Subject: Cordless pool cleaner, 20,000 a year

Hello,

We supply accessories to a large maker of family pools. From next season they want a cordless robotic cleaner on tracks with every pool. Their buyers reopen our price each autumn, so we need to build it for €210, battery included and charger excluded.

It cleans pool floors down to 3 m, finds its own way and turns at walls. It should run 2.5 hours on a charge at a mean of 60 W, cover at least 10 m a minute, and filter at least 12 m³ of water an hour. It must hold back grit of 0.2 mm and carry 0.5 kg of wet leaves in no less than 3.5 litres. One person empties it without tools and without turning it over. The owner follows it by phone over the home Wi-Fi while it works at the bottom.

It may be no more than 550 mm long, 450 mm wide and 280 mm high, to suit our carton, and weigh no more than 10 kg. People will haul it out full of water by anything that invites a pull, so reckon with 200 N there. It lives outdoors in sun and chlorinated fresh water. Sealing is IP68 at 3 m.

We already stock the charger: 25.2 V, 2.5 A, for a 21.6 V battery. Its plug can be made to suit you.

We are a plastics moulder with an assembly hall. We have no presses for two materials and no unscrewing moulds. Assembly is by seasonal staff with hand drivers, so wrong connections should not be possible.

Kind regards,
Purchasing and Development

## Design

**What 3 metres and 2.5 hours ask for**

At 3 m the water presses with 0.29 bar. The run needs 60 W × 2.5 h = 150 Wh, and the charger fixes six lithium cells in series. Two strings of 2.6 Ah cells give 21.6 × 5.2 = 112 Wh, which is too little. Three give 168 Wh, so the pack has eighteen 18650 cells and measures 173 × 70 × 42 mm.

The 200 N pull is roughly a 9 kg robot with 11 litres of water still in it. Wi-Fi does not pass through metres of water, so the radio rides in a float on a 3.3 m tether. The tether leaves the robot 241 mm above the floor, so at 3 m it needs 2.76 m and keeps some slack. It also invites a pull, so it gets the same 200 N as the handle.

**Three rooms in a row**

From front to rear I place the brushes, the filter basket and one dry box. Putting the basket over the box would shorten the robot, but the box's roof is at 163 mm and the basket is 144 mm deep. That makes 307 mm before any lid, against 280 allowed. In a row the robot is 473 mm long.

A door in the floor would empty the basket cheaply, but someone would have to turn the robot over. So the basket lifts out at the top, under a lid that opens 105°. It holds about 227 × 131 × 142 mm less the intake tower, or 4.0 litres. Its mesh is 180 microns. A silicone flap on the tower keeps the leaves in when the pumps stop.

One dry box holds the battery, the main board and all four motors. Separate motor housings would each need their own wet connector. The box is stacked closely: drive motors at the bottom, then the battery, then the main board, with the pump motors hanging from the roof beside the board. A single central pump would run into the board: a 55 mm motor reaches down to 110 mm, and the board's top is at 122 mm. Two pumps in the drives' 36 mm motor frame let one seal cap serve all four motors, which helps the €210.

**Pumps**

Moving 12 m³/h against 0.03 bar is 10 W of hydraulic work. If a quarter of the electrical power becomes flow, the pumps draw 40 W and leave 20 W for everything else. The impeller blades rise 11 mm in 100°, or 40 mm a turn. The pumps are wound for 2,800 rpm at 24 V, so the battery's 21.6 V turns them at about 2,520 rpm. That is 1.66 m/s through a ring of 2,665 mm², or about 32 m³/h for the pair without slip. So up to six tenths may be lost to slip and resistance, but only a little over half at 18 V, when the battery is nearly empty. Tip clearance in the duct is about 1.1 mm.

**One drive for track and brush**

A brush motor would sit 270 mm ahead of the drive motors and need a sealed housing of its own. Instead, each track turns its front wheel, and a ring gear in that wheel turns half the brush. That saves motors, seals and leads. The same acetal pinion does both jobs, four times per robot, and all four wheels come from one mould.

The drive motor could sit on the rear axle's line, but it would lift the battery and everything above it by 23 mm, to 273 mm. A 20-tooth pinion inside a 68-tooth ring lets it lie under the battery and gives a last reduction of 3.4. The motor's 4,700 rpm becomes 92 rpm after the 51:1 gearhead and 27 rpm at the wheel. Each turn passes 36 track pitches of 11.25 mm, or 405 mm, which makes 11.0 m a minute. The motors are wound to turn their 4,700 rpm at 18 V, which is a nearly empty battery, and the controller holds them to it on a full one. A 24 V winding would make only 9.9 m a minute at the battery's 21.6 V. The price is a third more current for the same torque.

Flooded, I estimate the robot at 0.58 kg, or 5.7 N, and the jets add about 2.4 N. With friction of 0.6, each track can pull some 2.4 N, which takes 0.16 N m at the wheel. A brush half at an estimated 0.2 N m takes 0.68 N m there. The drive gives 2.8 N m rated and 5.5 N m at its current limit. The rest, about 2.0 N m at the rated torque, is left for bending the track and grit in it. I can't calculate these, so they have to be measured at the wheel. At the peak a tooth carries 5.5 / 0.051 = 108 N, and its root sees 108 / (8 × 1.5 × 0.32) = 28 MPa, which acetal, yielding at about 65 MPa, stands for short jams.

Each pinion runs in its own polyethylene bush, and a cross pin in a loose slot drives the two at the motors. The bush is there to take the tooth load. But it has about 0.27 mm of radial play, and the shaft's tip only 0.2 mm, so some load can still reach the motor's seal. Before the release the bush has to fit closer and the pinion's socket looser, worked out with the pinion's tilt, so that the bush carries first.

**Keeping the box dry**

Each motor is screwed to a die-cast aluminium cap with an O-ring and a double-lip seal. Seal seat and motor register are turned in one chucking, so the seal runs true to the shaft. The cap also leads the motor's heat into the water. A plastic cap would be cheaper, but it would keep that heat in.

The cover squeezes a 3 mm silicone cord into a groove 2.4 mm deep, a fifth of its height. Depth presses the cover shut; a leak test from inside is harder on it. At 0.5 bar over about 244 cm² it lifts with 1,220 N, or 87 N for each of 14 screws. Three ribs down each long wall and a bulkhead between the drive motors hold the walls. I estimate that they still bow in by 1 mm at 3 m.

Outside leads end in M12 plugs. Coding or pole count differs between all of them, so seasonal staff can't mix these up. One kind for both sensors would let left and right be swapped, so the left plug is A-coded and the right one B-coded, and their sockets' wires have different headers on the main board. A sensor on the wrong side meets a socket that refuses it, and its lead, once laid in its notches, is too short to cross. The leak test closes the sockets with coded plugs in fixed places, so a socket in the wrong hole shows there. The motors need no second kind of lead. A drive's lead is 240 mm long, and the way round the battery's end to the other side's header takes about 280 mm. That helps only while the battery, its carrier and the main board lie the right way round. They also fit turned by half a turn together, and then each drive's lead reaches the other's header. The pumps share one speed signal, so it doesn't matter which is which. The sockets are bought with their threads and nuts, since the shop has no unscrewing moulds.

**Sitting level in the water**

A stainless bar of 0.41 kg lies on the floor, and two foam blocks sit about 117 mm higher. The bar's wet weight and the foam's lift are both near 3.5 N. They nearly cancel, and when the robot lies on its side they leave a couple of about 0.41 N m that turns it onto its tracks.

**Making and assembling it**

At 20,000 a year nearly all plastic pieces are injection moulded, mostly with 2.5 mm walls and draft. Shell and chassis are ASA for the sun. The brush tubes and the ballast are plain lengths with holes, so they are sawn from stock and drilled. The guide wheels' tyres are stretched onto their hubs, because the shop can't mould two materials together. Most screws form their own threads, so there are no inserts to fit.

The box is closed and leak-tested on the bench, then goes into the chassis. Brushes, wheels, tracks and side covers follow. The shell goes on last with six screws from below, and comes off again with the tracks in place. Worn brush sleeves unbutton without tools.

**Against the brief**

- Size: met, at 473 × 401 × 250 mm against 550 × 450 × 280 mm.
- Mass: met by estimate, at about 9 kg against 10 kg.
- Speed: not shown until the slip is measured on a pool floor. 4,700 rpm / 51 / 3.4 × 0.405 m is 11.0 m a minute against 10, down to 18 V from the battery. That leaves nearly a tenth for slip.
- Basket: met, at 4.0 litres against 3.5. The 0.5 kg load is to be tested.
- Grit: missed. The mesh stops 0.2 mm, but the tower clears the intake's throat by 0.5 mm, and grit can slip past there. The tower needs a soft lip that closes on the throat, the cover needs a seal under its rim, because its hooks let it rise by about 0.2 mm, and the openings round the cover's hooks, which have no mesh, must stop grit too, yet still let the air out and fingers press the hooks. A wet mesh of 180 microns would hold air back up to about 16 cm of water, so the vent has to be worked out and tried together with the seals. The model that follows has none of this yet, and it holds up the release because the brief demands it.
- Emptying: met. Button, lid and basket are all worked from above by hand.
- Battery and charger: met in voltage, six cells in series at 21.6 V, which are full at 6 × 4.2 = 25.2 V. The diode behind the charging studs keeps back a few tenths of a volt, so the run time has to be tested on a pack charged through it.
- Run time and 60 W: to be tested. The pack gives 2.8 h at 60 W, but only 1.3 h if all motors draw their rated 6.0 A.
- Flow: to be tested.
- IP68 at 3 m: to be tested.
- 200 N on the handle: to be tested. On the tether, its collar bears on about 85 mm² of the clamp, or 2.4 MPa; the moulded collar's grip on the core and the float's end are to be tested.
- Phone link, finding its own way and turning at walls: to be tested, with the float and two ultrasonic sensors.
- Sun and chlorine: to be tested. Acetal and the nitrile seals age in chlorine, and the caps rely on their paint.
- Hand assembly: met for the screws, with hand drivers. The potting, the ultrasonic welds and the pressed pins, studs and lip seals need their own stations.
- Wrong connections: missed. No outside lead fits another's socket, a drive's lead is about 40 mm too short for the other side's header, and swapped pumps run just the same. The price is one more kind of sensor lead. But with the battery, carrier and main board turned by half a turn, the drives can still be swapped. One of the carrier's four screws has to move by 5 mm with its boss, so that the carrier fits one way only; its slot and the battery's short lead then settle how the battery and the board lie. The cores of the charging and key leads can also still be joined to the wrong stud or pad, so they need a jig with a place for each. The model that follows has neither yet, and this holds up the release because the brief demands it.
- €210: not costed. It takes quotes for the bought parts and a costed list of the moulded pieces, both before the release. The shared caps, wheels and pinions and the brushes without motors serve it.

Some weak spots remain. The jets' 2.4 N won't hold 5.7 N of robot on a wall, so I promise floors only. The centre of buoyancy is only about 6 mm above the centre of mass, by estimate, and 60 cm³ of air caught in the nose would cut the wet weight to 0.52 kg. Wet weight, trim and the nose's vents have to be proved in water before the release.

**Brushes that could turn in the hand**

With a water probe in the tail alone, and only the controller to cut the motors, fingers could meet turning brushes if it hangs, or while the handle is already out of the water and the tail is still in it. So each ultrasonic sensor in the nose has a steel water contact too, which is measured against the tail's. Any dry contact clears a latch that cuts the motors' supply without the controller, and so does the mode key, which is the stop button.

Hanging from its handle the robot tilts by about 65°, and by estimate the nose contacts then leave the water some 20 mm before the brushes do. How soon a wet nose reads as dry, and the cut-off with a hung controller, are to be tested before the release.

design.py (build123d, millimetres) builds the pieces and their assembly, and ends with product, the parts list, where each made piece names the folder of its shop programs. Its other words: bodies: what moves as one, the first standing still; joins: how the copies of a body hold; joints: a tree, each at 0 in the pose drawn; stops: copies that meet at the end of a range; couples: gears, screws, belts and cables; followers: pushed along until they touch; rolls: how it runs on the floor; springs: their two ends; cables: drawn only; order: each copy with the way it comes from, and how far; show: about six seconds of the product at work; along: threaded on before the wire is fixed; beside: lies by the product; limbs: a latch, tab or flap that bends as part of its piece; yearly: how many are made in a year; spec: the ratings, loads, sizes and flows of such a product; drives: what moves each axis; tools: tool points with their payload. Part 1 of 4:

FILE: design.py
"""Cordless tracked pool cleaner: x across, y from the handle to the outlets, z up."""
import math
from functools import cache

from build123d import *


SIDES = (-1, 1)
WALL, DRAFT, LEAST_DRAFT, SHUT_DRAFT = 2.5, 1, 0.6, 3

# Thread-forming screws: diameter, length, pilot hole, clearance hole, boss
BIG_D, BIG_L, BIG_PILOT, BIG_HOLE, BIG_BOSS = 3.5, 13, 2.7, 4.2, 7.5
MID_D, MID_L, MID_PILOT, MID_HOLE, MID_BOSS = 2.9, 9.5, 2.2, 3.5, 6.4
TINY_D, TINY_L, TINY_PILOT, TINY_BOSS = 2.2, 6.5, 1.7, 5
MID_PILOT_PC, TINY_PILOT_PC = 2.5, 1.9  # wider in polycarbonate, which cracks under a lasting hoop stress
DOWEL_PLAY, DIRECTOR_HIGH, DIRECTOR_WIDE = 0.15, 0.4, 0.6  # moulded dowels, and the energy directors of ultrasonic welds

# Top shell. Rows: y, deck edge x and z, z in the middle, shoulder x and z
SHELL_ROWS = [(-228, 128, 189.5, 190.5, 152, 181), (-210, 126, 193, 194.5, 154, 185), (-184, 124, 197, 198.5, 158.5, 179),
              (-157, 126, 200, 201, 163, 177.5), (-120, 136, 200.5, 204, 169, 181), (-75, 145, 205, 209, 173, 186),
              (-26, 149, 212, 217, 175, 193), (24, 150, 219.5, 226, 175, 201), (83, 147, 226, 232.5, 173.5, 211),
              (115, 144, 230, 236, 171, 215), (160, 140, 231, 240, 168, 216), (195, 137, 227, 238, 163, 209),
              (220, 134, 218, 226, 159, 203), (245, 131, 204, 208, 155, 197)]
SHELL_FRONT, SHELL_REAR, SHELL_LEAN = -223.5, 241, 2
RIM_Z, RIM_SLOPE, RIM_FRONT_Z = 175, 0.06, 165
LIP_Z, WING_Y, LINER_LEAN = 187, -194, 16
SLOT_REAR, SLOT_FRONT, SLOT_HALF, SLOT_TOP, SLOT_JOINT, SLOT_DRAFT = -167, -204.5, 79, 200, 181, 8
NOTCH_IN, NOTCH_OUT, NOTCH_REAR = 115.5, 139, -185
OUTLET_X, DECK_Y, OUTLET_Z, OUTLET_D, OUTLET_TILT = 111, 138, 247, 61, 2
SLATS, SLAT_ANGLE, SLAT_PITCH, SLAT_DEPTH, SLAT_THICK = 4, 45, 11.6, 9, 2.6
TIP_X, TIP_Y, TIP_Z = 149.5, -204, 190.5  # the flat step beside each guide wheel
FINS = [(111, 180, 241, 231), (130.5, 175, 234, 221)]  # x, y at the root, z at the root, z at the tip
TETHER_Y, TETHER_Z, TETHER_D, TETHER_BORE = 203, 241, 11, 16
VENT_SLOTS = [(96.5, -186, 90), (82, -211.5, 0)]
CLAMP_Z, CLAMP_T, CLAMP_SCREW, ANCHOR_NECK, JACKET_END = 224.5, 4, 17, 9, 2
FRONT_SCREW, REAR_SCREWS, REAR_SEAT, PAD_T = (103, -191), [(62, 232), (121, 232)], 189, 3.5  # clear of the tracks and the brush
LINER_SCREWS, LINER_SEAT, BULKHEAD_Y = [(101, -205), (102, -177)], 178, -171.5

# Lid. Rows: y, z in the middle, fall at x = 150, x of the bevel
LID_NOSE = [(-162, 199.2, 0, 124), (-138, 208.5, 6.5, 132)]
LID_HOLLOW = [(-138, 208.5, 6.5, 132), (-130, 205, 5.5, 134.5), (-121, 202.8, 5, 137), (-113, 202.5, 5, 138.5)]
LID_PANEL = [(-113, 202.5, 5, 138.5), (20, 228, 5, 148.5)]
LID_TAIL = [(20, 228, 5, 148.5), (43, 231, 5.5, 148.5), (66, 232.3, 6, 147.5), (89, 232.5, 6.5, 145)]
LID_EDGE = [(127, -156), (138.5, -141), (144.5, -119), (149, -72), (152, -25), (153, 20), (152, 57), (148, 83)]
RIDGE_ROWS = [(-50, 54, -0.6), (-14, 59, 2.5), (22, 63, 5), (58, 67, 7.5), (91, 71, 9)]  # y, x, height
LID_FRONT, LID_REAR, LID_GAP, LID_RIB_Y = LID_EDGE[0][1], LID_EDGE[-1][1], 0.8, -94
LID_VENTS, LID_VENT_Y = (-52.5, 0, 52.5), -147
RECESS_Z, RECESS_SLOPE, WELL_Z, WELL_REAR = 206, 0.15, 174, -98.5
HINGE_X, HINGE_Y, HINGE_Z, HINGE_PIN, HINGE_HALF, HUB_HALF, KNUCKLE_R, LID_OPEN = 78, -139, 197.5, 4, 10, 5.8, 4.5, 105
LEAF_SCREWS, BLOCK_SCREWS, BLOCK_PEGS, PEG_D, HEEL, LEAF_TOP, LEAF_DEPTH = (17, 35), (16, 32), (-9, 24), 3, 14, 5, 8  # from the hinge's axis
LABEL_OUTER = [(147, 15), (138, -111)]
LABEL_INNER = [(70, 15), (49, -70)]
LABEL_THICK = 0.2

# Latch and mode key
LATCH_HALF, LATCH_LENGTH, LATCH_Z, LATCH_TOP, LATCH_TRAVEL = 18, 11, 222.5, 233, 3
LATCH_Y = LID_REAR + 1
LATCH_SCREW, NOSE_HALF, RAMP_HALF, LATCH_BACK, LATCH_SOLE, LATCH_TOE, SILL_Z = (30, 97), 9, 11.3, 5.3, -11, -9, -8.2
LATCH_SPRING, LATCH_SPRING_Z, KEY_SPRING = 13, -5.2, 5.8  # fitted lengths
LIFTER_AT, LIFTER_D, LIFTER_RISE = (26, 81.5), 3.6, 5
KEY_Z, KEY_TOP, KEY_D, KEY_RING_D, KEY_TRAVEL = 240, 250, 57, 67, 1.5
WINDOW_R, WINDOW_FLAT = 30.9, 30.3
LAMP_R, LAMP_ANGLES = 20, (90, 180, 270, 0)  # under the key's four marks: three modes and on/off
POD_Z, POD_R, POD_SCREW, KEY_BOARD_Z, KEY_BOARD_R, KEY_BOARD_SCREWS, POD_CABLE = 226, 28, 19, 235, 24, ((-12, -12), (12, 12)), (9, -9)

# Guide wheels
GUIDE_X, GUIDE_Y, GUIDE_Z, GUIDE_R, GUIDE_W, GUIDE_HUB_R, GUIDE_PIN, GUIDE_PIN_L, GUIDE_BLOCKS = 127.25, -209, 178, 22.5, 20.5, 17.5, 5, 30, 10

# Tracks, wheels and gears
TRACK_X, TRACK_W, TRACK_R, LUG_H, TRACK_PITCH = 154, 36.5, 70, 4, 11.25
AXLE_Z, FRONT_Y = TRACK_R, -109
WHEELBASE, TRACK_STRETCH = 24 * TRACK_PITCH, 2
REAR_Y, MIDDLE_Y = FRONT_Y + WHEELBASE, FRONT_Y + WHEELBASE / 2
WHEEL_X, WHEEL_R, WHEEL_W, WHEEL_RIBS, WEB_Z, HUB_BORE, POST_D, POST_L, POST_BOSS = 151.6, 60.5, 38, 36, 11.5, 27.9, 23, 36.4, 12
GUIDE_BAND, RIB_Z = 4, 6.7  # the track's unbroken inner band runs between the wheel's flange and its ribs
MODULE, RING_TEETH, PINION_TEETH, GEAR_W, BACKLASH, MESH_ANGLE = 1.5, 68, 20, 8, 0.36, 40
CENTRES = MODULE * (RING_TEETH - PINION_TEETH) / 2
PINION_DY, PINION_Z = -CENTRES * math.cos(math.radians(MESH_ANGLE)), AXLE_Z - CENTRES * math.sin(math.radians(MESH_ANGLE))
BRUSH_Y, MOTOR_Y = FRONT_Y + PINION_DY, REAR_Y + PINION_DY
PINION_X, JOURNAL_D, HEX_AF, HEX_L, SOCKET_L, BUSH_D, BUSH_X = 129, 17, 14, 11, 13.8, 22, 152
CROSS_PIN, CROSS_PIN_L, CROSS_PIN_AT = 3, 16, 5  # from the pinion's inner end
PINION_GEAR = WHEEL_X + WEB_Z - GEAR_W - 0.6 - PINION_X
COVER_X, COVER_R, COVER_DEPTH, COVER_POST = 191.3, 65, 9, 48

# Brushes
BRUSH_R, BRUSH_IN, BRUSH_OUT, BRUSH_TUBE, BRUSH_FINS, BRUSH_TEETH = 47.7, 6, 140, 32, 12, 9  # the fins reach 0.8 under the tracks, and bend on the floor
STUB_D, SUPPORT_TOP, SUPPORT_SCREW, SUPPORT_BAR, SUPPORT_SOCKET = 10, 92, 17, 4.5, 1.5
SLEEVE_SEAM, SLEEVE_STUDS = 45, (20, 50, 80, 110)

# Chassis
TUB_X, TUB_WALL, FLOOR_Z, HOOD_R, TUB_FRONT, TUB_REAR, TUB_LEAN = 150, 2.8, 17.5, 51, -168, 216, 3
FLOOR_TOP = FLOOR_Z + TUB_WALL
INTAKE_Y, INTAKE_HALF, INTAKE_W, THROAT_Z = -35, 85, 32, 50
SKIRT_Y, SKIRT_HALF, SKIRT_WING, SKIRT_DEEP, SKIRT_GRIP, STRIP_HALF, SHOULDER_D = INTAKE_Y + 24.5, 126.5, 65, 14, 1.6, 4.5, 6
SKIRT_SCREWS = [*((x, 0) for x in (-119, -60, 0, 60, 119)), (-119, -57), (119, -57)]
DRAIN_Y, DRAIN_PLUGS, PLUG_HOLE = 60, (-70, 0, 70), 4
# Trim in fresh water: flooded, the robot weighs about 0.6 kg, which acts midway between the axles
BALLAST_Y, BALLAST_SIZE, BALLAST_SCREW, BALLAST_BOSS, BALLAST_POCKET = -66.5, (176, 25, 12), 60, 7.5, 8.5
FOAM_X, FOAM_Y, FOAM_Z, FOAM_SIZE, FOAM_RIBS, FOAM_GROOVE = 58, -135, 120, (74, 58, 46), 26, 8
SONAR_X, SONAR_Z, SONAR_D = 126, 136, 16
CHARGE_Z, CHARGE_PINS, CHARGE_SCREW, CHARGE_DEPTH, CHARGE_HOLE, CONTACT_L, SPLICE_Z = 150, (-18, -6, 6, 18), 38, 14, 15, 7.5, 4.5
SHROUD_HIGH, SHROUD_KEY, MAGNET_X, MAGNET_D, MAGNET_T, MAGNET_Z = 4, 12, 28.5, 10, 3, 9.5

# Basket
BASKET_Y, BASKET_Z, BASKET_TOP, BASKET_HALF, BASKET_DEPTH, BASKET_WALL, BASKET_DRAFT = -10, 36, 180, 118, 70, 2.2, 2
BASKET_GUIDES, GUIDE_TOP, BASKET_PLAY, SONAR_LEAD_X = (-58, -4), 62, 0.3, 138
TOWER_Z, FLAP_PEGS, FLAP_PEG_Y, FLAP_OPEN, MESH_THICK = 62, (-60, 0, 60), INTAKE_Y - 13, 50, 0.3
GRIP_HALF, GRIP_HIGH, GRIP_DEEP, GRIP_BAR, FINGER_HALF, COVER_CROWN = 114, 35, 16, 9, 52, 2.9  # the shut lid lies 1.5 over the grip, and keeps the basket down
HOOK_HALF, HOOK_CATCH, HOOK_TAIL, HOOK_BARB = 9, 12, 24, 2.1

# Dry box
BOX_WALL, BOX_Z, BOX_JOINT, BOX_ROOF, BOX_HALF, BOX_LOW_HALF, BOX_DEPTH, BOX_R, BOX_FLANGE = 3, 21, 128, 160, 131, 112, 41, 12, 14.5
LEDGE_Z, FLANGE_T, GASKET_AT, GASKET_CORD, GROOVE_DEPTH = 83, 4, 4.2, 3, 2.4
BOX_SCREWS = [*[(x, y * (BOX_DEPTH + 10.5)) for x in (-116, -58, 0, 58, 116) for y in SIDES], *[(x * (BOX_HALF + 10.5), y * 27) for x in SIDES for y in SIDES]]
BOX_RIB_T, BOX_RIB_KNEE, BOX_RIB_FOOT = 2.8, 60, 40  # ribs down the long walls, under the middle screws
BOX_FEET = [(x * 66, y * 32) for x in SIDES for y in SIDES]
FOOT_DOWEL, FOOT_DOWELS, COVER_DOWEL, COVER_DOWELS = 6, [(0, 0), (90, 0)], 4, [(s * (BOX_HALF + 10.5), 8) for s in SIDES]  # the second of each pair stands in a slot
CARRIER_SCREWS = [(x * 120, y * 31.5) for x in SIDES for y in SIDES]
CELL_D, CELL_L, CELL_PITCH, PACK_Z, PACK_SIZE = 18.3, 65, 19, 66.5, (173, 70, 42)  # 18650 cells
CARRIER_Z, BOARD_Z, BOARD_SIZE, BOARD_HOLES, BOARD_T = 111.8, 120.5, (150, 68), [(x * 70, y * 29) for x in SIDES for y in SIDES], 1.6
SOCKETS = {"left sonar": (-62, -20), "right sonar": (62, -20), "charging": (-62, 20), "tether": (62, 20), "key": (36, 0)}  # in the cover
LEADS = {"left sonar": 4, "right sonar": 4, "charging": 5, "tether": 6, "key": 5}  # diameters
SOCKET_THREAD, SOCKET_TAIL, PLUG_D, PLUG_TOP = 16, 10, 14.5, 46  # M12 connectors to IEC 61076-2, with an M16 x 1.5 panel thread
PACK_LEAD_X, PAD_X, PAD_SIZE = 80, 58, (24, 56, 5)
PLUGS = {"battery": (49, 0), "thermistor": (49, -11), "left drive": (-64, 16), "right drive": (64, 16), "left pump": (-64, -16), "right pump": (64, -16),
         "left sonar": (-47, -26), "charging": (-24, -26), "key": (24, -26), "right sonar": (47, -26), "tether": (0, 27)}  # on the main board

# Motor faces (36 mm frame: spigot 22, four M3 on a circle of 28, shaft 8 with a cross hole or a flat) and shaft seals
MOTOR_D, SPIGOT_D, MOTOR_PCD, MOTOR_HOLE, SHAFT_D, SHAFT_FLAT = 36, 22, 28, 3.3, 8, 3.5
DRIVE_LENGTH, PUMP_LENGTH, DRIVE_SHAFT, PUMP_SHAFT = 76, 55, 25, 41
SEAT_TOP, SEAT_R, EAR_R, CAP_T, SEAL_D, SEAL_W = 10, 22, 26.5, 3, 16, 7  # lip seal 8 x 16 x 7
MOTOR_FACE, SEAL_Z, CAP_FACE, CAP_RIM, CAP_TOP, CAP_SPIGOT, CAP_MOUTH, GLAND_Z = 5, 7.2, 12, 15, 15.5, 36.4, 13, 7  # from the inside of the box's wall
IMPELLER_Z, IMPELLER_R, IMPELLER_HOLE, BLADES, BLADE_SPAN, BLADE_RISE = 194, 30, 3.4, 3, 100, 11
IMPELLER_SOCKET = BOX_ROOF + MOTOR_FACE + PUMP_SHAFT - IMPELLER_Z
DUCT_R, DUCT_WALL, DUCT_Z, DUCT_TOP, DUCT_PLAY, DUCT_LEAD = 30.7, 2.1, 188, 233, 0.75, 25

# Float
EGG_LENGTH, EGG_R, EGG_FULLEST, EGG_TIP_R, EGG_NECK = 127, 37.5, 76, 10, 3.5
EGG_SINK, EGG_ROLL, EGG_HEADING, EGG_TIP = 2.5, -28, -1, (-78, -246)
RADIO_X, RADIO_Z, RADIO_SIZE, RADIO_SCREW, RADIO_PLUG = 68, -10, (56, 34), (-21, 12), (-22, 0)


def tan(degrees):
    return math.tan(math.radians(degrees))


def polar(r, degrees):
    return r * math.cos(math.radians(degrees)), r * math.sin(math.radians(degrees))


def both(*solids):
    """The solids and their mirror images across the robot's middle."""
    return [*solids, *(s.mirror(Plane.YZ) for s in solids)]


def pairs(points):
    return [(s * x, y) for x, y in points for s in SIDES]


def outline(points, plane=Plane.XY):
    """A face through corners (u, v) or (u, v, radius)."""
    face = Face(Wire.make_polygon([p[:2] for p in points]))
    for p in points:
        if len(p) > 2 and p[2] > 0:
            face = face.fillet_2d(p[2], [min(face.vertices(), key=lambda v: math.hypot(v.X - p[0], v.Y - p[1]))])
    return plane * face


def oblong(x0, x1, y0, y1, r=0, z=0):
    return outline([(x0, y0, r), (x1, y0, r), (x1, y1, r), (x0, y1, r)], Plane.XY.offset(z))


def block(x0, x1, y0, y1, z0, z1, r=0, draft=0):
    """A block that has these sizes at z0 and narrows toward z1 by the draft; a negative draft widens it."""
    if draft < 0:
        g = abs(z1 - z0) * tan(-draft)
        return block(x0 - g, x1 + g, y0 - g, y1 + g, z1, z0, r + g if r else 0, -draft)
    face = oblong(x0, x1, y0, y1, r, z0)
    if not draft:
        return Solid.extrude(face, (0, 0, z1 - z0))
    return Solid.extrude_taper(face if z1 > z0 else -face, (0, 0, z1 - z0), draft)


def post(d, z0, z1, at=(0, 0), draft=0):
    """A round post, d across at z0, that narrows toward z1 by the draft."""
    plane, high = Plane((*at, z0), z_dir=(0, 0, z1 - z0)), abs(z1 - z0)
    return Solid.make_cone(d / 2, d / 2 - high * tan(draft), high, plane) if draft else Solid.make_cylinder(d / 2, high, plane)


def pilot(d, z0, z1, at=(0, 0)):
    """A screw's pilot hole, d across at half its depth, with a lead-in at z0."""
    lead, taper = math.copysign(0.4, z1 - z0), abs(z1 - z0) / 2 * tan(LEAST_DRAFT)
    return Pos(*at) * turned([(0, z0), (d / 2 + 0.4, z0), (d / 2 + taper, z0 + lead), (d / 2 - taper, z1), (0, z1)])


def dowel(d, z0, z1, at=(0, 0)):
    """A locating pin that stands on z0, with a lead-in at z1."""
    return Pos(*at) * turned([(0, z0), (d / 2, z0), (d / 2, z1 - math.copysign(0.6, z1 - z0)), (d / 2 - 0.5, z1), (0, z1)])


def dowel_holes(d, z0, z1, places):
    """A round hole for the first of two dowels that lie along x, and a slot for the second."""
    r, (x, y) = (d + DOWEL_PLAY) / 2, places[1]
    return [post(2 * r, z0, z1, places[0]), block(x - r - 0.5, x + r + 0.5, y - r, y + r, z0, z1, r - 0.01)]


def director(r, z):
    """The ridge that melts in an ultrasonic weld, round z."""
    return turned([(r - DIRECTOR_WIDE / 2, z), (r + DIRECTOR_WIDE / 2, z), (r + 0.05, z + DIRECTOR_HIGH), (r - 0.05, z + DIRECTOR_HIGH)])


def turned(points):
    """Corners (r, z) or (r, z, radius) revolved about z."""
    return Solid.revolve(outline(points, Plane.XZ), 360, Axis.Z)


def across(points, x0, x1):
    """Corners (y, z) extruded along x."""
    return Solid.extrude(outline(points, Plane.YZ.offset(x0)), (x1 - x0, 0, 0))


def along(points, y0, y1):
    """Corners (x, z) extruded along y."""
    return Solid.extrude(outline(points, Plane.XZ.offset(-y0)), (0, y1 - y0, 0))


def between(first, second):
    return Solid.make_loft([first.outer_wire(), second.outer_wire()], ruled=True)


def outward(side, x, y, z, turn=0):
    """A place whose z points out of that side of the robot, with its y up."""
    return Plane((side * x, y, z), x_dir=(0, side, 0), z_dir=(side, 0, 0)).location * Rot(0, 0, turn)


def eased(rows, at):
    """The row at that first value, on curves through the rows that never overshoot them."""
    rates = [[(v - u) / (b[0] - a[0]) for u, v in zip(a, b)] for a, b in zip(rows, rows[1:])]
    slopes = [rates[0], *([2 * p * q / (p + q) if p * q > 0 else 0 for p, q in zip(a, b)] for a, b in zip(rates, rates[1:])), rates[-1]]
    k = max(0, min(len(rows) - 2, sum(r[0] <= at for r in rows) - 1))
    h = rows[k + 1][0] - rows[k][0]
    t = (at - rows[k][0]) / h
    return [(1 + 2 * t) * (1 - t) ** 2 * a + t * (1 - t) ** 2 * h * p + t * t * (3 - 2 * t) * b + t * t * (t - 1) * h * q
            for a, b, p, q in zip(rows[k], rows[k + 1], slopes[k], slopes[k + 1])]


def fused(first, *others):
    return first.fuse(*others).clean()


# ---------------------------------------------------------------- top shell

def rim_z(y):
    return RIM_Z + RIM_SLOPE * y


def rim_x(y):
    *_, x, z = eased(SHELL_ROWS, y)
    return x + (z - rim_z(y)) * tan(SHELL_LEAN)


def skin_z(x, y):
    """About how high the shell's deck or rail lies."""
    _, deck_x, deck_z, middle, side_x, side_z = eased(SHELL_ROWS, y)
    return middle + (deck_z - middle) * (x / deck_x) ** 2 if abs(x) < deck_x else deck_z + (side_z - deck_z) * (abs(x) - deck_x) / (side_x - deck_x)


def under_rim():
    kink = (RIM_FRONT_Z - RIM_Z) / RIM_SLOPE
    return across([(-320, 60), (320, 60), (320, rim_z(320)), (kink, RIM_FRONT_Z), (WING_Y, RIM_FRONT_Z), (WING_Y - 36, RIM_FRONT_Z + 12), (-320, RIM_FRONT_Z + 12)], -280, 280)


def under_recess(lift=0):
    return across([(-240, 120), (180, 120), *((y, RECESS_Z + y * RECESS_SLOPE + lift) for y in (180, -240))], -240, 240)


def hinge_well(t):
    """The room that the lid's nose dips into, grown by t."""
    return across([(-250, WELL_Z - t), (WELL_REAR - 0.4 + t, WELL_Z - t), (WELL_REAR + 0.2 + t, 200), (-250, 200)], -250, 250)


def shell_section(y, t):
    """The shell's outline at y, a depth t under its skin: crowned deck, sloping rails, leaning sides."""
    _, deck_x, deck_z, middle, side_x, side_z = eased(SHELL_ROWS, y)
    climb = (eased(SHELL_ROWS, y + 1)[3] - eased(SHELL_ROWS, y - 1)[3]) / 2
    fall = (deck_z - side_z) / (side_x - deck_x)
    drop = t * math.hypot(1, climb)
    deck_x, deck_z, side_x = deck_x - t * fall / 2.5, deck_z - drop, side_x - t
    side_z -= t * (math.hypot(1, fall, 0.6 * climb) - fall)
    low, lean = 150, tan(SHELL_LEAN)
    half = [(side_x + (side_z - low) * lean, low), (side_x + 1.5 * lean, side_z - 1.5), (side_x - 0.4, side_z - 0.1), (side_x - 1.5, side_z + 1.5 * fall),
            ((side_x + deck_x) / 2, (side_z + deck_z) / 2 + 0.8), (deck_x, deck_z)]
    right, left = ([Vector(s * x, y, z) for x, z in half] for s in (1, -1))
    arc, line = Edge.make_three_point_arc, Edge.make_line
    return Wire([line(*right[:2]), arc(*right[1:4]), arc(*right[3:]), arc(right[-1], (0, y, middle - drop), left[-1]),
                 arc(*left[:2:-1]), arc(*left[3:0:-1]), line(left[1], left[0]), line(left[0], right[0])])


def lid_plan(grow, z):
    side = [Vector(x + grow, y + grow * ((y == LID_REAR) - (y == LID_FRONT) - 0.5 * (LID_FRONT < y < -130)), z) for x, y in LID_EDGE]
    other = [Vector(-p.X, p.Y, z) for p in side[::-1]]
    return Face(Wire([Edge.make_spline(side), Edge.make_line(side[-1], other[0]), Edge.make_spline(other), Edge.make_line(other[-1], side[0])]))


def slot_plan(grow, z):
    """The carrying slot at height z."""
    g = grow - (SLOT_TOP - z) * tan(SLOT_DRAFT)
    half = [(SLOT_HALF - 2 + g, SLOT_FRONT - g, 13 + g), (SLOT_HALF + g, SLOT_REAR + g, 5 + g)]
    return outline(half + [(-x, y, r) for x, y, r in half[::-1]], Plane.XY.offset(z))


def outlet_place():
    return Pos(OUTLET_X, DECK_Y, OUTLET_Z) * Rot(-OUTLET_TILT, OUTLET_TILT, 0)


def fin(x, root, root_z, tip_z, t):
    """A tail fin, a depth t under its skin."""
    top, sink = (2 if t < WALL else 0.9), 2.6 * t
    first, last = (root + t, root_z - sink), (SHELL_REAR - 1.6 - t, tip_z - sink)
    ridge = [Vector(x + s * top, y, z) for (y, z), s in zip((first, first, last, last), (-1, 1, 1, -1))]
    foot = [Vector(p.X + s * (p.Z - 197) * tan(13 if s > 0 else 28), p.Y + end * 0.6, 197) for p, s, end in zip(ridge, (-1, 1, 1, -1), (-1, -1, 1, 1))]
    return between(Face(Wire.make_polygon(foot)), Face(Wire.make_polygon(ridge)))


@cache
def shell_body(t):
    """All that lies deeper than t under the shell's skin."""
    first, last, count = SHELL_ROWS[0][0], SHELL_ROWS[-1][0], 30
    body = Solid.make_loft([shell_section(first + (last - first) * k / count, t) for k in range(count + 1)])
    body &= across([(SHELL_FRONT - 1.5 + t, 152), (SHELL_REAR + 1.5 - t, 152), (SHELL_REAR - 2.3 - t, 260), (SHELL_FRONT + 2.3 + t, 260)], -200, 200)
    top = OUTLET_D / 2 + 3
    collar = outlet_place() * turned([(0, -27), (top + 13 - 1.1 * t, -27), (top + 5 - 1.1 * t, -13, 20), (top - 0.65 * t, -1.2 * t, 1.5), (0, -1.2 * t)])
    mound = Pos(0, DECK_Y) * turned([(0, 224), (56 - 1.4 * t, 224), (40 - 0.3 * t, KEY_Z - 5 - t, 14), (KEY_RING_D / 2 + 1.5 - 0.4 * t, KEY_Z - t, 2), (0, KEY_Z - t)])
    neck = TETHER_BORE / 2 + WALL - t
    boss = Pos(0, TETHER_Y) * turned([(0, 213), (neck + 16 - 0.2 * t, 213), (neck + 14 - 0.2 * t, 229 - t, 8), (neck + 0.4, 238.6 - t, 2), (neck, TETHER_Z - t), (0, TETHER_Z - t)])
    tip = block(NOTCH_OUT - 3, TIP_X - t, SHELL_FRONT + 3 + t, TIP_Y - t, TIP_Z - t, 181.5, 1, -12)
    body = body.fuse(*both(collar, tip, *(fin(*f, t) for f in FINS)), mound, boss)
    gap = LID_GAP + t
    recess = between(lid_plan(gap - 0.2, 168), lid_plan(gap + 1.2, 250)).cut(under_recess(-t).cut(hinge_well(t)))
    bay = block(-BASKET_HALF - 8 - t, BASKET_HALF + 8 + t, BASKET_Y - BASKET_DEPTH - 8 - t, BASKET_Y + BASKET_DEPTH + 8 + t, BASKET_TOP - 6 - t, 222, 16 + t, -1.5)
    slot = between(slot_plan(t, SLOT_JOINT - 1 - t), slot_plan(t, 210))
    notch = block(NOTCH_IN - t, NOTCH_OUT + t, -250, NOTCH_REAR + t, 160, 210, 3 + t, -1)
    pocket = post(2 * POD_R + 1 + 2 * t, POD_Z - t, KEY_Z + 5, (0, DECK_Y), -DRAFT)
    return body.cut(recess).cut(bay).cut(slot, pocket, *both(notch))


@cache
def shell_trims():
    """What the core takes off the shell's walls from below."""
    return [block(-BASKET_HALF - 16, BASKET_HALF + 16, BASKET_Y - BASKET_DEPTH - 16, BASKET_Y + BASKET_DEPTH + 16, 150, BASKET_TOP - 4),
            block(-SLOT_HALF - 5, SLOT_HALF + 5, SLOT_FRONT - 4, SLOT_REAR + 3, 150, SLOT_JOINT),
            block(-NOTCH_IN - 3, NOTCH_IN + 3, -250, SHELL_FRONT + 6, 150, LIP_Z, draft=3),
            *both(block(NOTCH_IN - 8, NOTCH_IN + 6, -230, NOTCH_REAR - 2, 150, LIP_Z, draft=3),
                  block(NOTCH_OUT - 6, NOTCH_OUT + 6.5, GUIDE_Y - 10, GUIDE_Y + 10, 150, GUIDE_Z + 6.4, draft=3),
                  block(NOTCH_OUT - 2, NOTCH_OUT + 6.4, GUIDE_Y, NOTCH_REAR + 7, 150, GUIDE_Z + 6.2, draft=3),
                  block(NOTCH_IN - 8, NOTCH_OUT + 6, SHELL_FRONT + 3, NOTCH_REAR + 6, 150, RIM_FRONT_Z + WALL + 0.4, draft=3))]


def latch_opening():
    return block(-LATCH_HALF - 1.55, LATCH_HALF + 1.55, LID_REAR - 1.2, LATCH_Y + LATCH_LENGTH + 1.55, 212, 242, 3.4, SHUT_DRAFT)


def shell_screws():
    """Each screw's place, and the height at which its boss stands on the chassis."""
    return [*((at, RIM_FRONT_Z) for at in pairs([FRONT_SCREW])), *((at, REAR_SEAT) for at in pairs(REAR_SCREWS))]


def clamp_screws():
    return pairs([(CLAMP_SCREW, TETHER_Y)])


def tether_way():
    """The boss's bore: the tether's plug and anchor pass it from above."""
    return post(TETHER_BORE + 0.1, TETHER_Z + 2, CLAMP_Z, (0, TETHER_Y), LEAST_DRAFT)


def duct_sleeve():
    """Slips over a pump's duct, so that the jet doesn't run back under the shell."""
    r, low = duct_rim() + DUCT_PLAY, DUCT_TOP - 9
    return Pos(OUTLET_X, DECK_Y) * Rot(0, 0, 20) * turned([(r + 0.6, low), (r + 1.6, low), (r + 1.9, low + 26), (r - 0.2, low + 26), (r + 0.1, low + 1)])


def make_top_shell():
    with BuildPart() as part:
        add(shell_body(0))
        add(shell_body(WALL).cut(*both(duct_sleeve())), mode=Mode.SUBTRACT)
        add([under_rim(), *shell_trims()], mode=Mode.SUBTRACT)
        # under the skin: screw bosses, latch guides, ribs of the handle, ribs under the hinges that also hold the foam down,
        # stops for the guide pins, the latch's toe and the lifter, and the seat of the tether's clamp
        bosses = [*shell_screws(), *[(at, LINER_SEAT) for at in pairs(LINER_SCREWS)]]
        small = [*[(at, LATCH_Z - 0.3) for at in pairs([LATCH_SCREW])], *[(at, CLAMP_Z) for at in clamp_screws()]]
        inside = [post(d, z, 240, at, -LEAST_DRAFT) for d, places in ((BIG_BOSS, bosses), (MID_BOSS, small)) for at, z in places]
        inside += both(block(LATCH_HALF + 1.4, LATCH_HALF + 3.2, LID_REAR + 3, LID_REAR + 13, LATCH_Z + WALL, 240, draft=-LEAST_DRAFT))
        inside += [block(x - 1, x + 1, LATCH_Y + LATCH_TOE - 1, LID_REAR, LATCH_Z + SILL_Z, 219, draft=-DRAFT) for x in (-6, 6)]
        inside += [post(LIFTER_D + 3.8, LATCH_Z + SILL_Z, 219, LIFTER_AT, -DRAFT)]
        inside += both(*(block(x - 0.7, x + 0.7, SHELL_FRONT + 4, SLOT_FRONT + 1, 184, 200, draft=-LEAST_DRAFT) for x in (14, 64)))
        inside += both(*(block(x - 0.9, x + 0.9, LID_FRONT - 2, WELL_REAR + 1, FOAM_Z + FOAM_SIZE[2], WELL_Z - 2, draft=-LEAST_DRAFT) for x in (30, HINGE_X - 8, HINGE_X + 8)))
        inside += both(block(NOTCH_OUT + 4.1, NOTCH_OUT + 5.6, GUIDE_Y - 5, GUIDE_Y + 5, GUIDE_Z - 3, 200, draft=-LEAST_DRAFT))
        inside += [post(TETHER_BORE + 6, CLAMP_Z, TETHER_Z - 1.5, (0, TETHER_Y), -LEAST_DRAFT)]
        add(Compound(inside[0].fuse(*inside[1:]).solids()) & shell_body(WALL / 2))
        # outlet grilles
        add(both(outlet_place() * post(OUTLET_D, -4, 2)), mode=Mode.SUBTRACT)
        slats = [Rot(0, 0, -SLAT_ANGLE) * block(-40, 40, k * SLAT_PITCH - SLAT_THICK / 2, k * SLAT_PITCH + SLAT_THICK / 2, -0.6, -0.6 - SLAT_DEPTH, draft=4)
                 & post(OUTLET_D + 2, -0.3, -10, draft=-24) for k in (n - (SLATS - 1) / 2 for n in range(SLATS))]
        add(both(*(outlet_place() * s for s in slats)))
        # openings and holes
        add([latch_opening(), tether_way(), post(LIFTER_D + 0.4, 212, 220, LIFTER_AT)], mode=Mode.SUBTRACT)
        add(both(*(Pos(x, y) * Rot(0, 0, turn) * block(-2.6, 2.6, -1.1, 1.1, 186, 204, 1) for x, y, turn in VENT_SLOTS)), mode=Mode.SUBTRACT)
        holes = [pilot(BIG_PILOT, z, min(max(skin_z(*at) - 3, z + 11.3), z + 27), at) for at, z in bosses]
        holes += [pilot(MID_PILOT, z, z + 8, at) for at, z in small]
        holes += [post(MID_HOLE, WELL_Z - 4, WELL_Z + 1, at) for at in hinge_screws(BLOCK_SCREWS)]
        holes += [post(PEG_D + DOWEL_PLAY, WELL_Z - 4, WELL_Z + 1, at) for at in hinge_screws(BLOCK_PEGS)]
        holes += [post(3, WELL_Z - 4, WELL_Z + 1, at) for at in pairs([(120, WELL_REAR - 4)])]  # drains
        holes += [post(MID_HOLE, POD_Z - 4, POD_Z + 1, (s * POD_SCREW, DECK_Y)) for s in SIDES]
        holes += [post(PLUG_D + 0.7, POD_Z - 4, POD_Z + 1, (POD_CABLE[0], DECK_Y + POD_CABLE[1])), post(6, POD_Z - 4, POD_Z + 1, (0, DECK_Y))]
        add(holes, mode=Mode.SUBTRACT)
    return part.part


def hinge_screws(behind):
    return [(s * HINGE_X, HINGE_Y + y) for s in SIDES for y in behind]


def make_tether_clamp():
    """Slotted to go into the neck of the tether's anchor; a pull presses it against the shell's boss."""
    with BuildPart() as part:
        with BuildSketch():
            SlotCenterToCenter(2 * CLAMP_SCREW - 12, 26)
            with Locations((0, 10)):
                SlotCenterToCenter(20, ANCHOR_NECK + 0.3, rotation=90, mode=Mode.SUBTRACT)
            with Locations((-CLAMP_SCREW, 0), (CLAMP_SCREW, 0)):
                Circle(MID_HOLE / 2, mode=Mode.SUBTRACT)
        extrude(amount=-CLAMP_T, taper=DRAFT)
    return part.part


# ---------------------------------------------------------------- lid

def lid_z(x, y):
    rows = next(r for r in (LID_NOSE, LID_HOLLOW, LID_PANEL, LID_TAIL) if y <= r[-1][0] or r is LID_TAIL)
    _, middle, fall, _ = eased(rows, y)
    return middle - fall * (x / 150) ** 2


def lid_section(row, t):
    y, middle, fall, bevel = row
    edge = middle - max(fall, 0.2) * (bevel / 150) ** 2 - t
    half = [(bevel + 18, 170), (bevel + 18, edge - 8), (bevel, edge)]
    right, left = ([Vector(s * x, y, z) for x, z in half] for s in (1, -1))
    line = Edge.make_line
    return Wire([line(*right[:2]), line(*right[1:]), Edge.make_three_point_arc(right[-1], (0, y, middle - t), left[-1]),
                 line(left[2], left[1]), line(left[1], left[0]), line(left[0], right[0])])


def ridge_section(y, t):
    """One of the two ridges that flank the lid's central recess: steep outside, sweeping down inside."""
    _, x, high = eased(RIDGE_ROWS, y)
    width = 10 + (y - RIDGE_ROWS[0][0]) / 7
    foot, crest = lid_z(x, y) - t, lid_z(x, y) + high - t
    a, b, c, d = Vector(x + 12 - 0.6 * t, y, crest - 12), Vector(x - 0.4 * t, y, crest), Vector(x - width, y, foot - 0.2), Vector(x - width - 4, y, foot - 16)
    return Wire([Edge.make_line(a, b), Edge.make_bezier(b, b + Vector(-0.5 * width, 0, 0.8), c + Vector(0.45 * width, 0, 0.6), c), Edge.make_line(c, d), Edge.make_line(d, a)])


@cache
def lid_body(t):
    """All that lies deeper than t under the lid's skin."""
    body = fused(*(Solid.make_loft([lid_section(r, t) for r in rows], ruled=len(rows) == 2) for rows in (LID_NOSE, LID_HOLLOW, LID_PANEL, LID_TAIL)))
    first, last = RIDGE_ROWS[0][0], LID_TAIL[-1][0] - 1
    return body.fuse(*both(Solid.make_loft([ridge_section(first + (last - first) * k / 8, t) for k in range(9)])))


def before_rib():
    return across([(-200, 178), (LID_RIB_Y + 1, 178), (LID_RIB_Y + 1 - 74 * tan(SHUT_DRAFT + 0.5), 252), (-200, 252)], -200, 200)


def lid_room(t):
    """The plan inside the lid's skirt, and all in front of its cross rib."""
    skirt = between(lid_plan(-t, 180), lid_plan(-t - 1, 250))
    rib = across([(LID_RIB_Y - 0.7, 180), (LID_RIB_Y + 0.7, 180), (LID_RIB_Y + 1.2, 250), (LID_RIB_Y - 1.2, 250)], -200, 200)
    return skirt.fuse(before_rib()).cut(rib)


def latch_window():
    return along([(-11, LATCH_Z - 0.3), (11, LATCH_Z - 0.3), (11, LATCH_Z + 5), (-11, LATCH_Z + 5)], LID_REAR - 4, LID_REAR + 60)


def lid_rib(x, front, low):
    """A rib that leads a hinge's moment into the lid: down to low over the well, clear of the sill, then running out."""
    sill = RECESS_Z + RECESS_SLOPE * (LID_RIB_Y + 6) + 0.6
    side = [(front, 215), (front + 0.3, HINGE_Z), (front + 9, low), (WELL_REAR - 3, low), (WELL_REAR - 1, sill), (LID_RIB_Y + 12, sill + 0.8), (-44, lid_z(x, -44) - 1.8), (-44, 215)]
    return across(side, x - 2, x + 2) & block(x - 0.75, x + 0.75, -160, -30, 188, 216, draft=-LEAST_DRAFT)


def make_lid():
    seat = HINGE_Z - LEAF_DEPTH + WALL
    with BuildPart() as part:
        add(lid_body(0))
        add(between(lid_plan(0.4, 178), lid_plan(-0.5, 252)), mode=Mode.INTERSECT)
        add(under_recess(0.05), mode=Mode.SUBTRACT)
        add(lid_body(WALL) & lid_room(1.8), mode=Mode.SUBTRACT)
        # bosses, ribs and a bearing pad for each hinge, and the latch's window
        inside = [post(MID_BOSS, seat, 215, at, -DRAFT) for at in hinge_screws(LEAF_SCREWS)]
        inside += both(*(lid_rib(HINGE_X + s * (HINGE_HALF + 1.5), HINGE_Y + 3, seat - 2) for s in SIDES), lid_rib(HINGE_X, HINGE_Y + LEAF_SCREWS[0], seat + 0.5),
                       block(HINGE_X - HINGE_HALF, HINGE_X + HINGE_HALF, HINGE_Y - 1, HINGE_Y + 1, HINGE_Z + LEAF_TOP, 215, draft=-DRAFT))
        add(Compound(inside[0].fuse(*inside[1:]).solids()) & lid_body(WALL / 2))
        add([pilot(MID_PILOT_PC, seat, seat + 7.6, at) for at in hinge_screws(LEAF_SCREWS)], mode=Mode.SUBTRACT)
        add(latch_window(), mode=Mode.SUBTRACT)
        with Locations(*[(x, LID_VENT_Y, 204) for x in LID_VENTS]):
            Cylinder(1.3, 12, mode=Mode.SUBTRACT)
    return part.part


def label_plan():
    half = [(*LABEL_INNER[1], 24), (*LABEL_INNER[0], 5), (*LABEL_OUTER[0], 5), (*LABEL_OUTER[1], 60)]
    return half + [(-x, y, r) for x, y, r in half[::-1]]


def label_place():
    """The place on the lid's panel at x = 0, y = 0, z square to it."""
    (y0, z0, *_), (y1, z1, *_) = LID_PANEL
    slope = math.atan2(z1 - z0, y1 - y0)
    return Pos(0, 0, lid_z(0, 0) + 0.02) * Rot(math.degrees(slope), 0, 0), slope


def label_radius():
    return 150 ** 2 / (2 * LID_PANEL[0][2] * math.cos(label_place()[1]))


def make_label():
    r, stretch = label_radius(), 1 / math.cos(label_place()[1])
    with BuildPart() as part:
        with BuildSketch(Plane.XZ):
            with BuildLine():
                for radius in (r, r + LABEL_THICK):
                    CenterArc((0, -r), radius, 85, 10)
                for angle in (85, 95):
                    Line(*[(polar(radius, angle)[0], polar(radius, angle)[1] - r) for radius in (r, r + LABEL_THICK)])
            make_face()
        extrude(amount=120, both=True)
        extrude(outline([(x, y * stretch, corner) for x, y, corner in label_plan()]), 20, both=True, mode=Mode.INTERSECT)
    return part.part


def make_hinge_leaf():
    """Two cheeks and a plate between them; their heels meet the block when the lid is open. Origin on the hinge's axis."""
    end, inner = LEAF_SCREWS[-1] + 3.6, HUB_HALF + 0.3
    side = [(-HEEL, 0), (0.1 - HEEL, 1.3), (-1.5, LEAF_TOP), (1.5, LEAF_TOP), (LEAF_SCREWS[0] - 3, 0.6), (end - 0.1, 0.6), (end, 0), (end - 0.2, -LEAF_DEPTH),
            (8, -LEAF_DEPTH), (0, -KNUCKLE_R), (0.1 - HEEL, -KNUCKLE_R)]
    lens = [(inner + 0.12, -10), (HINGE_HALF - 0.12, -10), (HINGE_HALF, 0), (HINGE_HALF - 0.12, 10), (inner + 0.12, 10), (inner, 0)]
    with BuildPart() as part:
        add(both(across(side, 0, 12) & along(lens, -20, 45)))
        add(block(-inner - 1, inner + 1, LEAF_SCREWS[0] - 3.6, end - 0.2, -LEAF_DEPTH, WALL - LEAF_DEPTH))
        Cylinder(HINGE_PIN / 2 + 0.15, 3 * HINGE_HALF, rotation=(0, 90, 0), mode=Mode.SUBTRACT)
        add([post(MID_HOLE, -10, 0, (0, y)) for y in LEAF_SCREWS], mode=Mode.SUBTRACT)
    return part.part


def heel_stop(along_heel, behind=0):
    """Where a point of the heel's underside, that far from the knuckle, lies when the lid is open."""
    (ax, ay), (bx, by) = polar(-along_heel, LID_OPEN), polar(KNUCKLE_R + behind, LID_OPEN - 90)
    return ax + bx, ay + by


def make_hinge_block():
    """A leaning pillar on a long foot, with the wall that stops the heels. Axis z on the hinge's axis, x rearward, y up."""
    base, end, top = WELL_Z - HINGE_Z, BLOCK_SCREWS[-1] + 4.5, -LEAF_DEPTH - 3.5
    pillar = [polar(KNUCKLE_R - 0.1, 214), (7, base + 4.5), (7, base + 1), (end, base + 1), (end, top - 2), (12.5, top), (11, -5), polar(KNUCKLE_R - 0.1, 52)]
    pockets = [[(-5, -5.2), (-5, base + 4), (10.5, base + 4), (9, -12), (8.4, -5.8, 1), (5.2, -2.4, 0.5), (2.6, -4.4, 1)],
               [(12.8, base + 4, 1), (end - 2, base + 4, 1), (end - 2, top - 4.2, 1), (12.2, top - 2.5, 1)]]
    wall = [heel_stop(11, -0.08), heel_stop(22, -0.08), heel_stop(21, 3), heel_stop(11.8, 3)]
    with BuildPart() as part:
        for s in SIDES:
            grown = lambda face, z0, z1, draft: Solid.extrude_taper(face if face.normal_at().Z * s > 0 else -face, (0, 0, s * (z1 - z0)), draft).moved(Pos(0, 0, s * z0))
            add([grown(outline(pillar), 0, HUB_HALF, LEAST_DRAFT), post(2 * KNUCKLE_R, 0, s * HUB_HALF, draft=LEAST_DRAFT)])
            add([grown(outline(pocket), 1.5, HUB_HALF, 0) for pocket in pockets], mode=Mode.SUBTRACT)
            add([grown(outline(wall), 0, HINGE_HALF, LEAST_DRAFT), grown(oblong(-HEEL - 1, end + 0.2, base, base + 4.2), 0, HINGE_HALF, LEAST_DRAFT)])
        for x in BLOCK_SCREWS:
            upright = Pos(x, base, 0) * Rot(-90, 0, 0)
            add(upright * post(MID_BOSS, 0, 9.7))
            add(upright * pilot(MID_PILOT, 0, 7.8), mode=Mode.SUBTRACT)
        add([Pos(x, base, 0) * Rot(-90, 0, 0) * dowel(PEG_D, 0.5, 0.2 - WALL) for x in BLOCK_PEGS])
        Cylinder(HINGE_PIN / 2 - 0.01, 3 * HUB_HALF, mode=Mode.SUBTRACT)  # the pin's ridges hold it
    return part.part


# ---------------------------------------------------------------- latch and mode key

def make_latch_button():
    """Pressed down, its two wedges push the latch out of the lid. Origin under the middle of its front face."""
    high = LATCH_TOP - LATCH_Z
    roof, back = high - WALL, LATCH_LENGTH - 2
    wedge = [(1, 0), (2.5, 0), (back + 1, back - 1.5), (back + 1, roof + 1), (1, roof + 1)]
    with BuildPart() as part:
        add(block(-LATCH_HALF, LATCH_HALF, 0, LATCH_LENGTH, 0, high + 2, 2, LEAST_DRAFT))
        add(across([(-1, high - 0.6), (13, high + 1), (13, high + 5), (-1, high + 5)], -20, 20), mode=Mode.SUBTRACT)
        # runners that stop it under the shell, the rooms for the holder's guides and for the latch, and the wedges
        add(block(-LATCH_HALF - 3.5, LATCH_HALF + 3.5, 3.4, LATCH_LENGTH - 1, 0, WALL))
        add([block(-LATCH_HALF + 2.2, LATCH_HALF - 2.2, 2, back, 0, roof, draft=LEAST_DRAFT), latch_way()], mode=Mode.SUBTRACT)
        add(both(across(wedge, NOSE_HALF, RAMP_HALF + 1) & block(NOSE_HALF + 0.5, RAMP_HALF - 0.1, 0.5, back + 1.5, 0, roof + 1, draft=-LEAST_DRAFT)))
    return part.part


def latch_way():
    return block(-NOSE_HALF - 0.6, NOSE_HALF + 0.6, -2, LATCH_LENGTH + 2, 0, LATCH_TOP - LATCH_Z - WALL, draft=SHUT_DRAFT)


def make_latch():
    """Its nose lies in the lid's window and its toe under the shell's sill; the button's wedges bear on the ramp beside the nose. Origin at the button's."""
    toe, back = SILL_Z - 0.2, LATCH_BACK
    frame = [(LATCH_TOE, LATCH_SOLE), (back + 7, LATCH_SOLE), (back + 7, toe), (back, toe), (back, 2.8), (2.5, 0), (2.5, toe), (LATCH_TOE, toe)]
    nose = [(3.5, 0), (-3.2, 0), (-3.2, 0.8), (0, 4.2), (back, 4.2), (back, 0)]
    with BuildPart() as part:
        for profile, half in ((frame, RAMP_HALF), (nose, NOSE_HALF)):
            face = outline(profile, Plane.YZ)
            add(both(Solid.extrude_taper(face if face.normal_at().X > 0 else -face, (half, 0, 0), LEAST_DRAFT)))
        add(Pos(0, 0, LATCH_SPRING_Z) * Rot(-90, 0, 0) * dowel(4, back - 1, back + 6))
    return part.part


def lifter_seat():
    """How far under the button's origin the lifter's spring begins when the lid is shut."""
    return SILL_Z - LIFTER_RISE - 2


def holder_places():
    """Where the holder's two towers and its well stand, from the button's origin."""
    return pairs([(LATCH_SCREW[0], LATCH_SCREW[1] - LATCH_Y)]), (LIFTER_AT[0], LIFTER_AT[1] - LATCH_Y)


def make_latch_holder():
    """A floor for the latch, two guides that also stop the button, two towers for the screws and a well for the lifter. Origin at the button's."""
    floor, seat, wall = LATCH_SOLE - 0.05, -0.3, LATCH_BACK + LATCH_SPRING
    (towers, well), low = holder_places(), lifter_seat() - LATCH_SPRING
    guide = [(-0.1, floor), (0, -LATCH_TRAVEL), (2.25, -LATCH_TRAVEL), (2.33, 4), (2.9, 4.7), (8.1, 4.7), (8.67, 4), (8.75, -LATCH_TRAVEL), (LATCH_LENGTH, -LATCH_TRAVEL), (LATCH_LENGTH + 0.1, floor)]
    with BuildPart() as part:
        add(block(-37, 37, LATCH_TOE - 2.3, wall + 2.5, floor, floor - WALL, 3))
        add(both(across(guide, RAMP_HALF, 16) & block(RAMP_HALF + 0.2, RAMP_HALF + 2.6, -2, 13, floor, 5, draft=LEAST_DRAFT)))
        add([block(-4, 4, LATCH_TOE - 2, LATCH_TOE, floor, floor + 2), block(-5, 5, wall, wall + 2.3, floor, -2, draft=LEAST_DRAFT),
             *both(block(3.1, 5, LATCH_BACK + 7 + LATCH_TRAVEL, wall + 1, floor, -2, draft=LEAST_DRAFT))])
        add([*(post(11.4, floor, seat + 1, at, DRAFT) for at in towers), post(10.8, floor, SILL_Z - 0.3, well), post(10.8, floor, low - 2.2, well, LEAST_DRAFT)])
        add([hole for at in towers for hole in (post(7, floor - WALL, seat - WALL, at, DRAFT), post(MID_HOLE, floor, 2, at), post(MID_BOSS + 0.2, seat, 2, at, -5))], mode=Mode.SUBTRACT)
        add([post(6.7, SILL_Z, low, well, LEAST_DRAFT), post(2.5, low + 1, low - 3, well)], mode=Mode.SUBTRACT)
    return part.part


def make_lid_lifter():
    """Raises the lid's rear edge when the latch lets go. z = 0 on its spring."""
    r, top = LIFTER_D / 2, RECESS_Z + RECESS_SLOPE * LIFTER_AT[1] - LATCH_Z - lifter_seat()
    with BuildPart() as part:
        add(turned([(0, -3), (1.6, -3), (2, -2.5), (2, 0), (3.05, 0), (3.05, 2), (r + 0.04, 2), (r - 0.05, top - 0.8), (0.4, top), (0, top)]))
    return part.part


def pod_room():
    """The pod's inside, round the bosses of its screws and its board."""
    high, seat = KEY_Z - POD_Z, KEY_BOARD_Z - POD_Z
    bosses = [post(MID_BOSS, seat, 1, (s * POD_SCREW, 0), -DRAFT) for s in SIDES] + [post(TINY_BOSS, seat, 1, at, -DRAFT) for at in KEY_BOARD_SCREWS]
    return turned([(0, 2), (POD_R - 2.1, 2, 0.8), (POD_R - 1.85, high), (0, high)]).cut(*bosses)

def make_key_pod():
    """The sealed cup under the key, as welded; origin under its floor."""
    high, seat, lead = KEY_Z - POD_Z, KEY_BOARD_Z - POD_Z, LEADS["key"] / 2 + 0.05
    with BuildPart() as part:
        add(turned([(0, 0), (POD_R, 0, 1.5), (POD_R + 0.25, high), (0, high)]))
        add(pod_room(), mode=Mode.SUBTRACT)
        add([pilot(MID_PILOT_PC, 0, 7.6, (s * POD_SCREW, 0)) for s in SIDES], mode=Mode.SUBTRACT)
        add([pilot(TINY_PILOT_PC, seat, 2.5, at) for at in KEY_BOARD_SCREWS], mode=Mode.SUBTRACT)
        add(Pos(*POD_CABLE) * turned([(0, 0), (lead + 1, 0), (lead + 0.3, 0.4), (lead, 1.1), (lead, 3), (0, 3)]), mode=Mode.SUBTRACT)  # flared, and close on the lead as a dam for the resin
    return part.part


def make_pod_potting():
    """Resin poured up to the board: it seals the lead's jacket and cores, and takes the pull off their solder joints. Origin at the pod's."""
    with BuildPart() as part:
        add(pod_room() & block(-40, 40, -40, 40, 0, KEY_BOARD_Z - POD_Z))
        add(post(LEADS["key"], 0, 20, POD_CABLE), mode=Mode.SUBTRACT)
    return part.part


def make_key_window():
    """Welded onto the pod."""
    with BuildPart() as part:
        add(turned([(0, 0), (POD_R - 3.2, 0), (POD_R - 3.1, -1.2), (POD_R - 2.3, -1.2), (POD_R - 2, -0.9), (POD_R - 2, 0), (WINDOW_R, 0), (WINDOW_R, 2),
                    (9.6, 2), (9.5, 3), (8.4, 3), (8.3, 2), (0, 2)]))
        add(block(WINDOW_FLAT, 33, -12, 12, 0, 3), mode=Mode.SUBTRACT)  # a flat for the gate
    return part.part


def make_key_ring():
    r, high = KEY_D / 2, KEY_TOP - KEY_Z - 0.6
    with BuildPart() as part:
        add(turned([(31, 0), (KEY_RING_D / 2, 0), (KEY_RING_D / 2 - 0.3, 3.5, 6), (r + 2.4, high, 1.4), (r + 0.3, high), (r + 0.3, 6.8), (r + 1.5, 6.8), (r + 1.6, 2), (31, 2)]))
        add(block(-2, 2, r, r + 7, 0, 3, draft=SHUT_DRAFT), mode=Mode.SUBTRACT)  # a drain at the rear
        add([block(r + 0.85, r + 2, y - 1, y + 1, 7, 3, draft=DRAFT) for y in (-4, 4)])  # they meet the cap's flat, so that its marks stay over their lamps
    return part.part


def make_key_cap():
    """Smoked, and thinned over each lamp so that its light shows through. Origin at the ring's."""
    r, high = KEY_D / 2, KEY_TOP - KEY_Z
    with BuildPart() as part:
        add(turned([(0, high), (r - 0.05, high, 0.8), (r, 6.8), (r + 1.2, 6.8), (r + 1.2, 5.3), (r - 1.8, 5.3), (r - 1.85, high - 2.2),
                    (4.8, high - 2.2), (4.7, 2 + KEY_TRAVEL), (3.4, 2 + KEY_TRAVEL), (3.08, 3.8), (3.04, 6.5), (2.2, 6.5), (2.1, high - 2.2), (0, high - 2.2)]))
        add(block(r + 0.6, r + 3, -12, 12, 0, 6.8), mode=Mode.SUBTRACT)  # a flat for the gate
        add([post(10, high - 2.2, high - 1.2, polar(LAMP_R, a), 45) for a in LAMP_ANGLES], mode=Mode.SUBTRACT)
    return part.part


# ---------------------------------------------------------------- handle liner and guide wheels

def liner_body(t):
    """The liner's tray, a depth t inside its skin."""
    z0, half = RIM_FRONT_Z + t, NOTCH_IN - 0.6 - t
    tray = block(-half, half, SHELL_FRONT + t, -150, LIP_Z - 0.2, z0, 2.6 - 0.7 * t, DRAFT)
    lean = [(SHELL_FRONT + 1.05 * t + (LIP_Z - 3 - z) * tan(LINER_LEAN), z) for z in (160, 200)]
    tray &= across([*lean, (-140, 200), (-140, 160)], -130, 130)
    inner = t - (SLOT_TOP - SLOT_JOINT) * tan(SLOT_DRAFT)
    slot = between(slot_plan(inner + 0.7, SLOT_TOP).moved(Pos(0, 0, 160 - SLOT_TOP)), slot_plan(inner - 0.2, SLOT_TOP).moved(Pos(0, 0, 190 - SLOT_TOP)))
    return tray.cut(slot, *(post(8.6 + 2 * t, LINER_SEAT - WALL + t, 160, at, -DRAFT) for at in pairs(LINER_SCREWS)))


def liner_top():
    """What lies over the liner's walls: they are lower round the slot and behind the wheels."""
    return [block(-SLOT_HALF - 6, SLOT_HALF + 6, SLOT_FRONT - 4, -140, SLOT_JOINT - 0.1, 200),
            across([(-150, 200), (NOTCH_REAR - 7.2, 200), (NOTCH_REAR - 5, RIM_FRONT_Z + WALL + 0.01), (-150, RIM_FRONT_Z + WALL + 0.01)], NOTCH_IN - 4.5, 170)]


def bulkhead():
    """Shuts the handle's open room off from the suction; it follows the shell's underside."""
    y, deck, side = BULKHEAD_Y, eased(SHELL_ROWS, BULKHEAD_Y)[1] - 1, rim_x(BULKHEAD_Y) - WALL - 0.5
    under = lambda x, gap: (x, skin_z(x, y) - WALL - gap)
    edge = [(SLOT_HALF - 1.5, RIM_FRONT_Z), (side, RIM_FRONT_Z), under(side - 0.5, 1), under((deck + side) / 2, 0.2), under(deck, 0.6), under(SLOT_HALF + 2.6, 0.6),
            (SLOT_HALF + 0.3, SLOT_JOINT - 0.1), (SLOT_HALF - 1.4, SLOT_JOINT - 0.1)]
    return along(edge, y - 2, y + 2) & block(60, 170, y - 1.1, y + 1.1, RIM_FRONT_Z, 200, draft=LEAST_DRAFT)
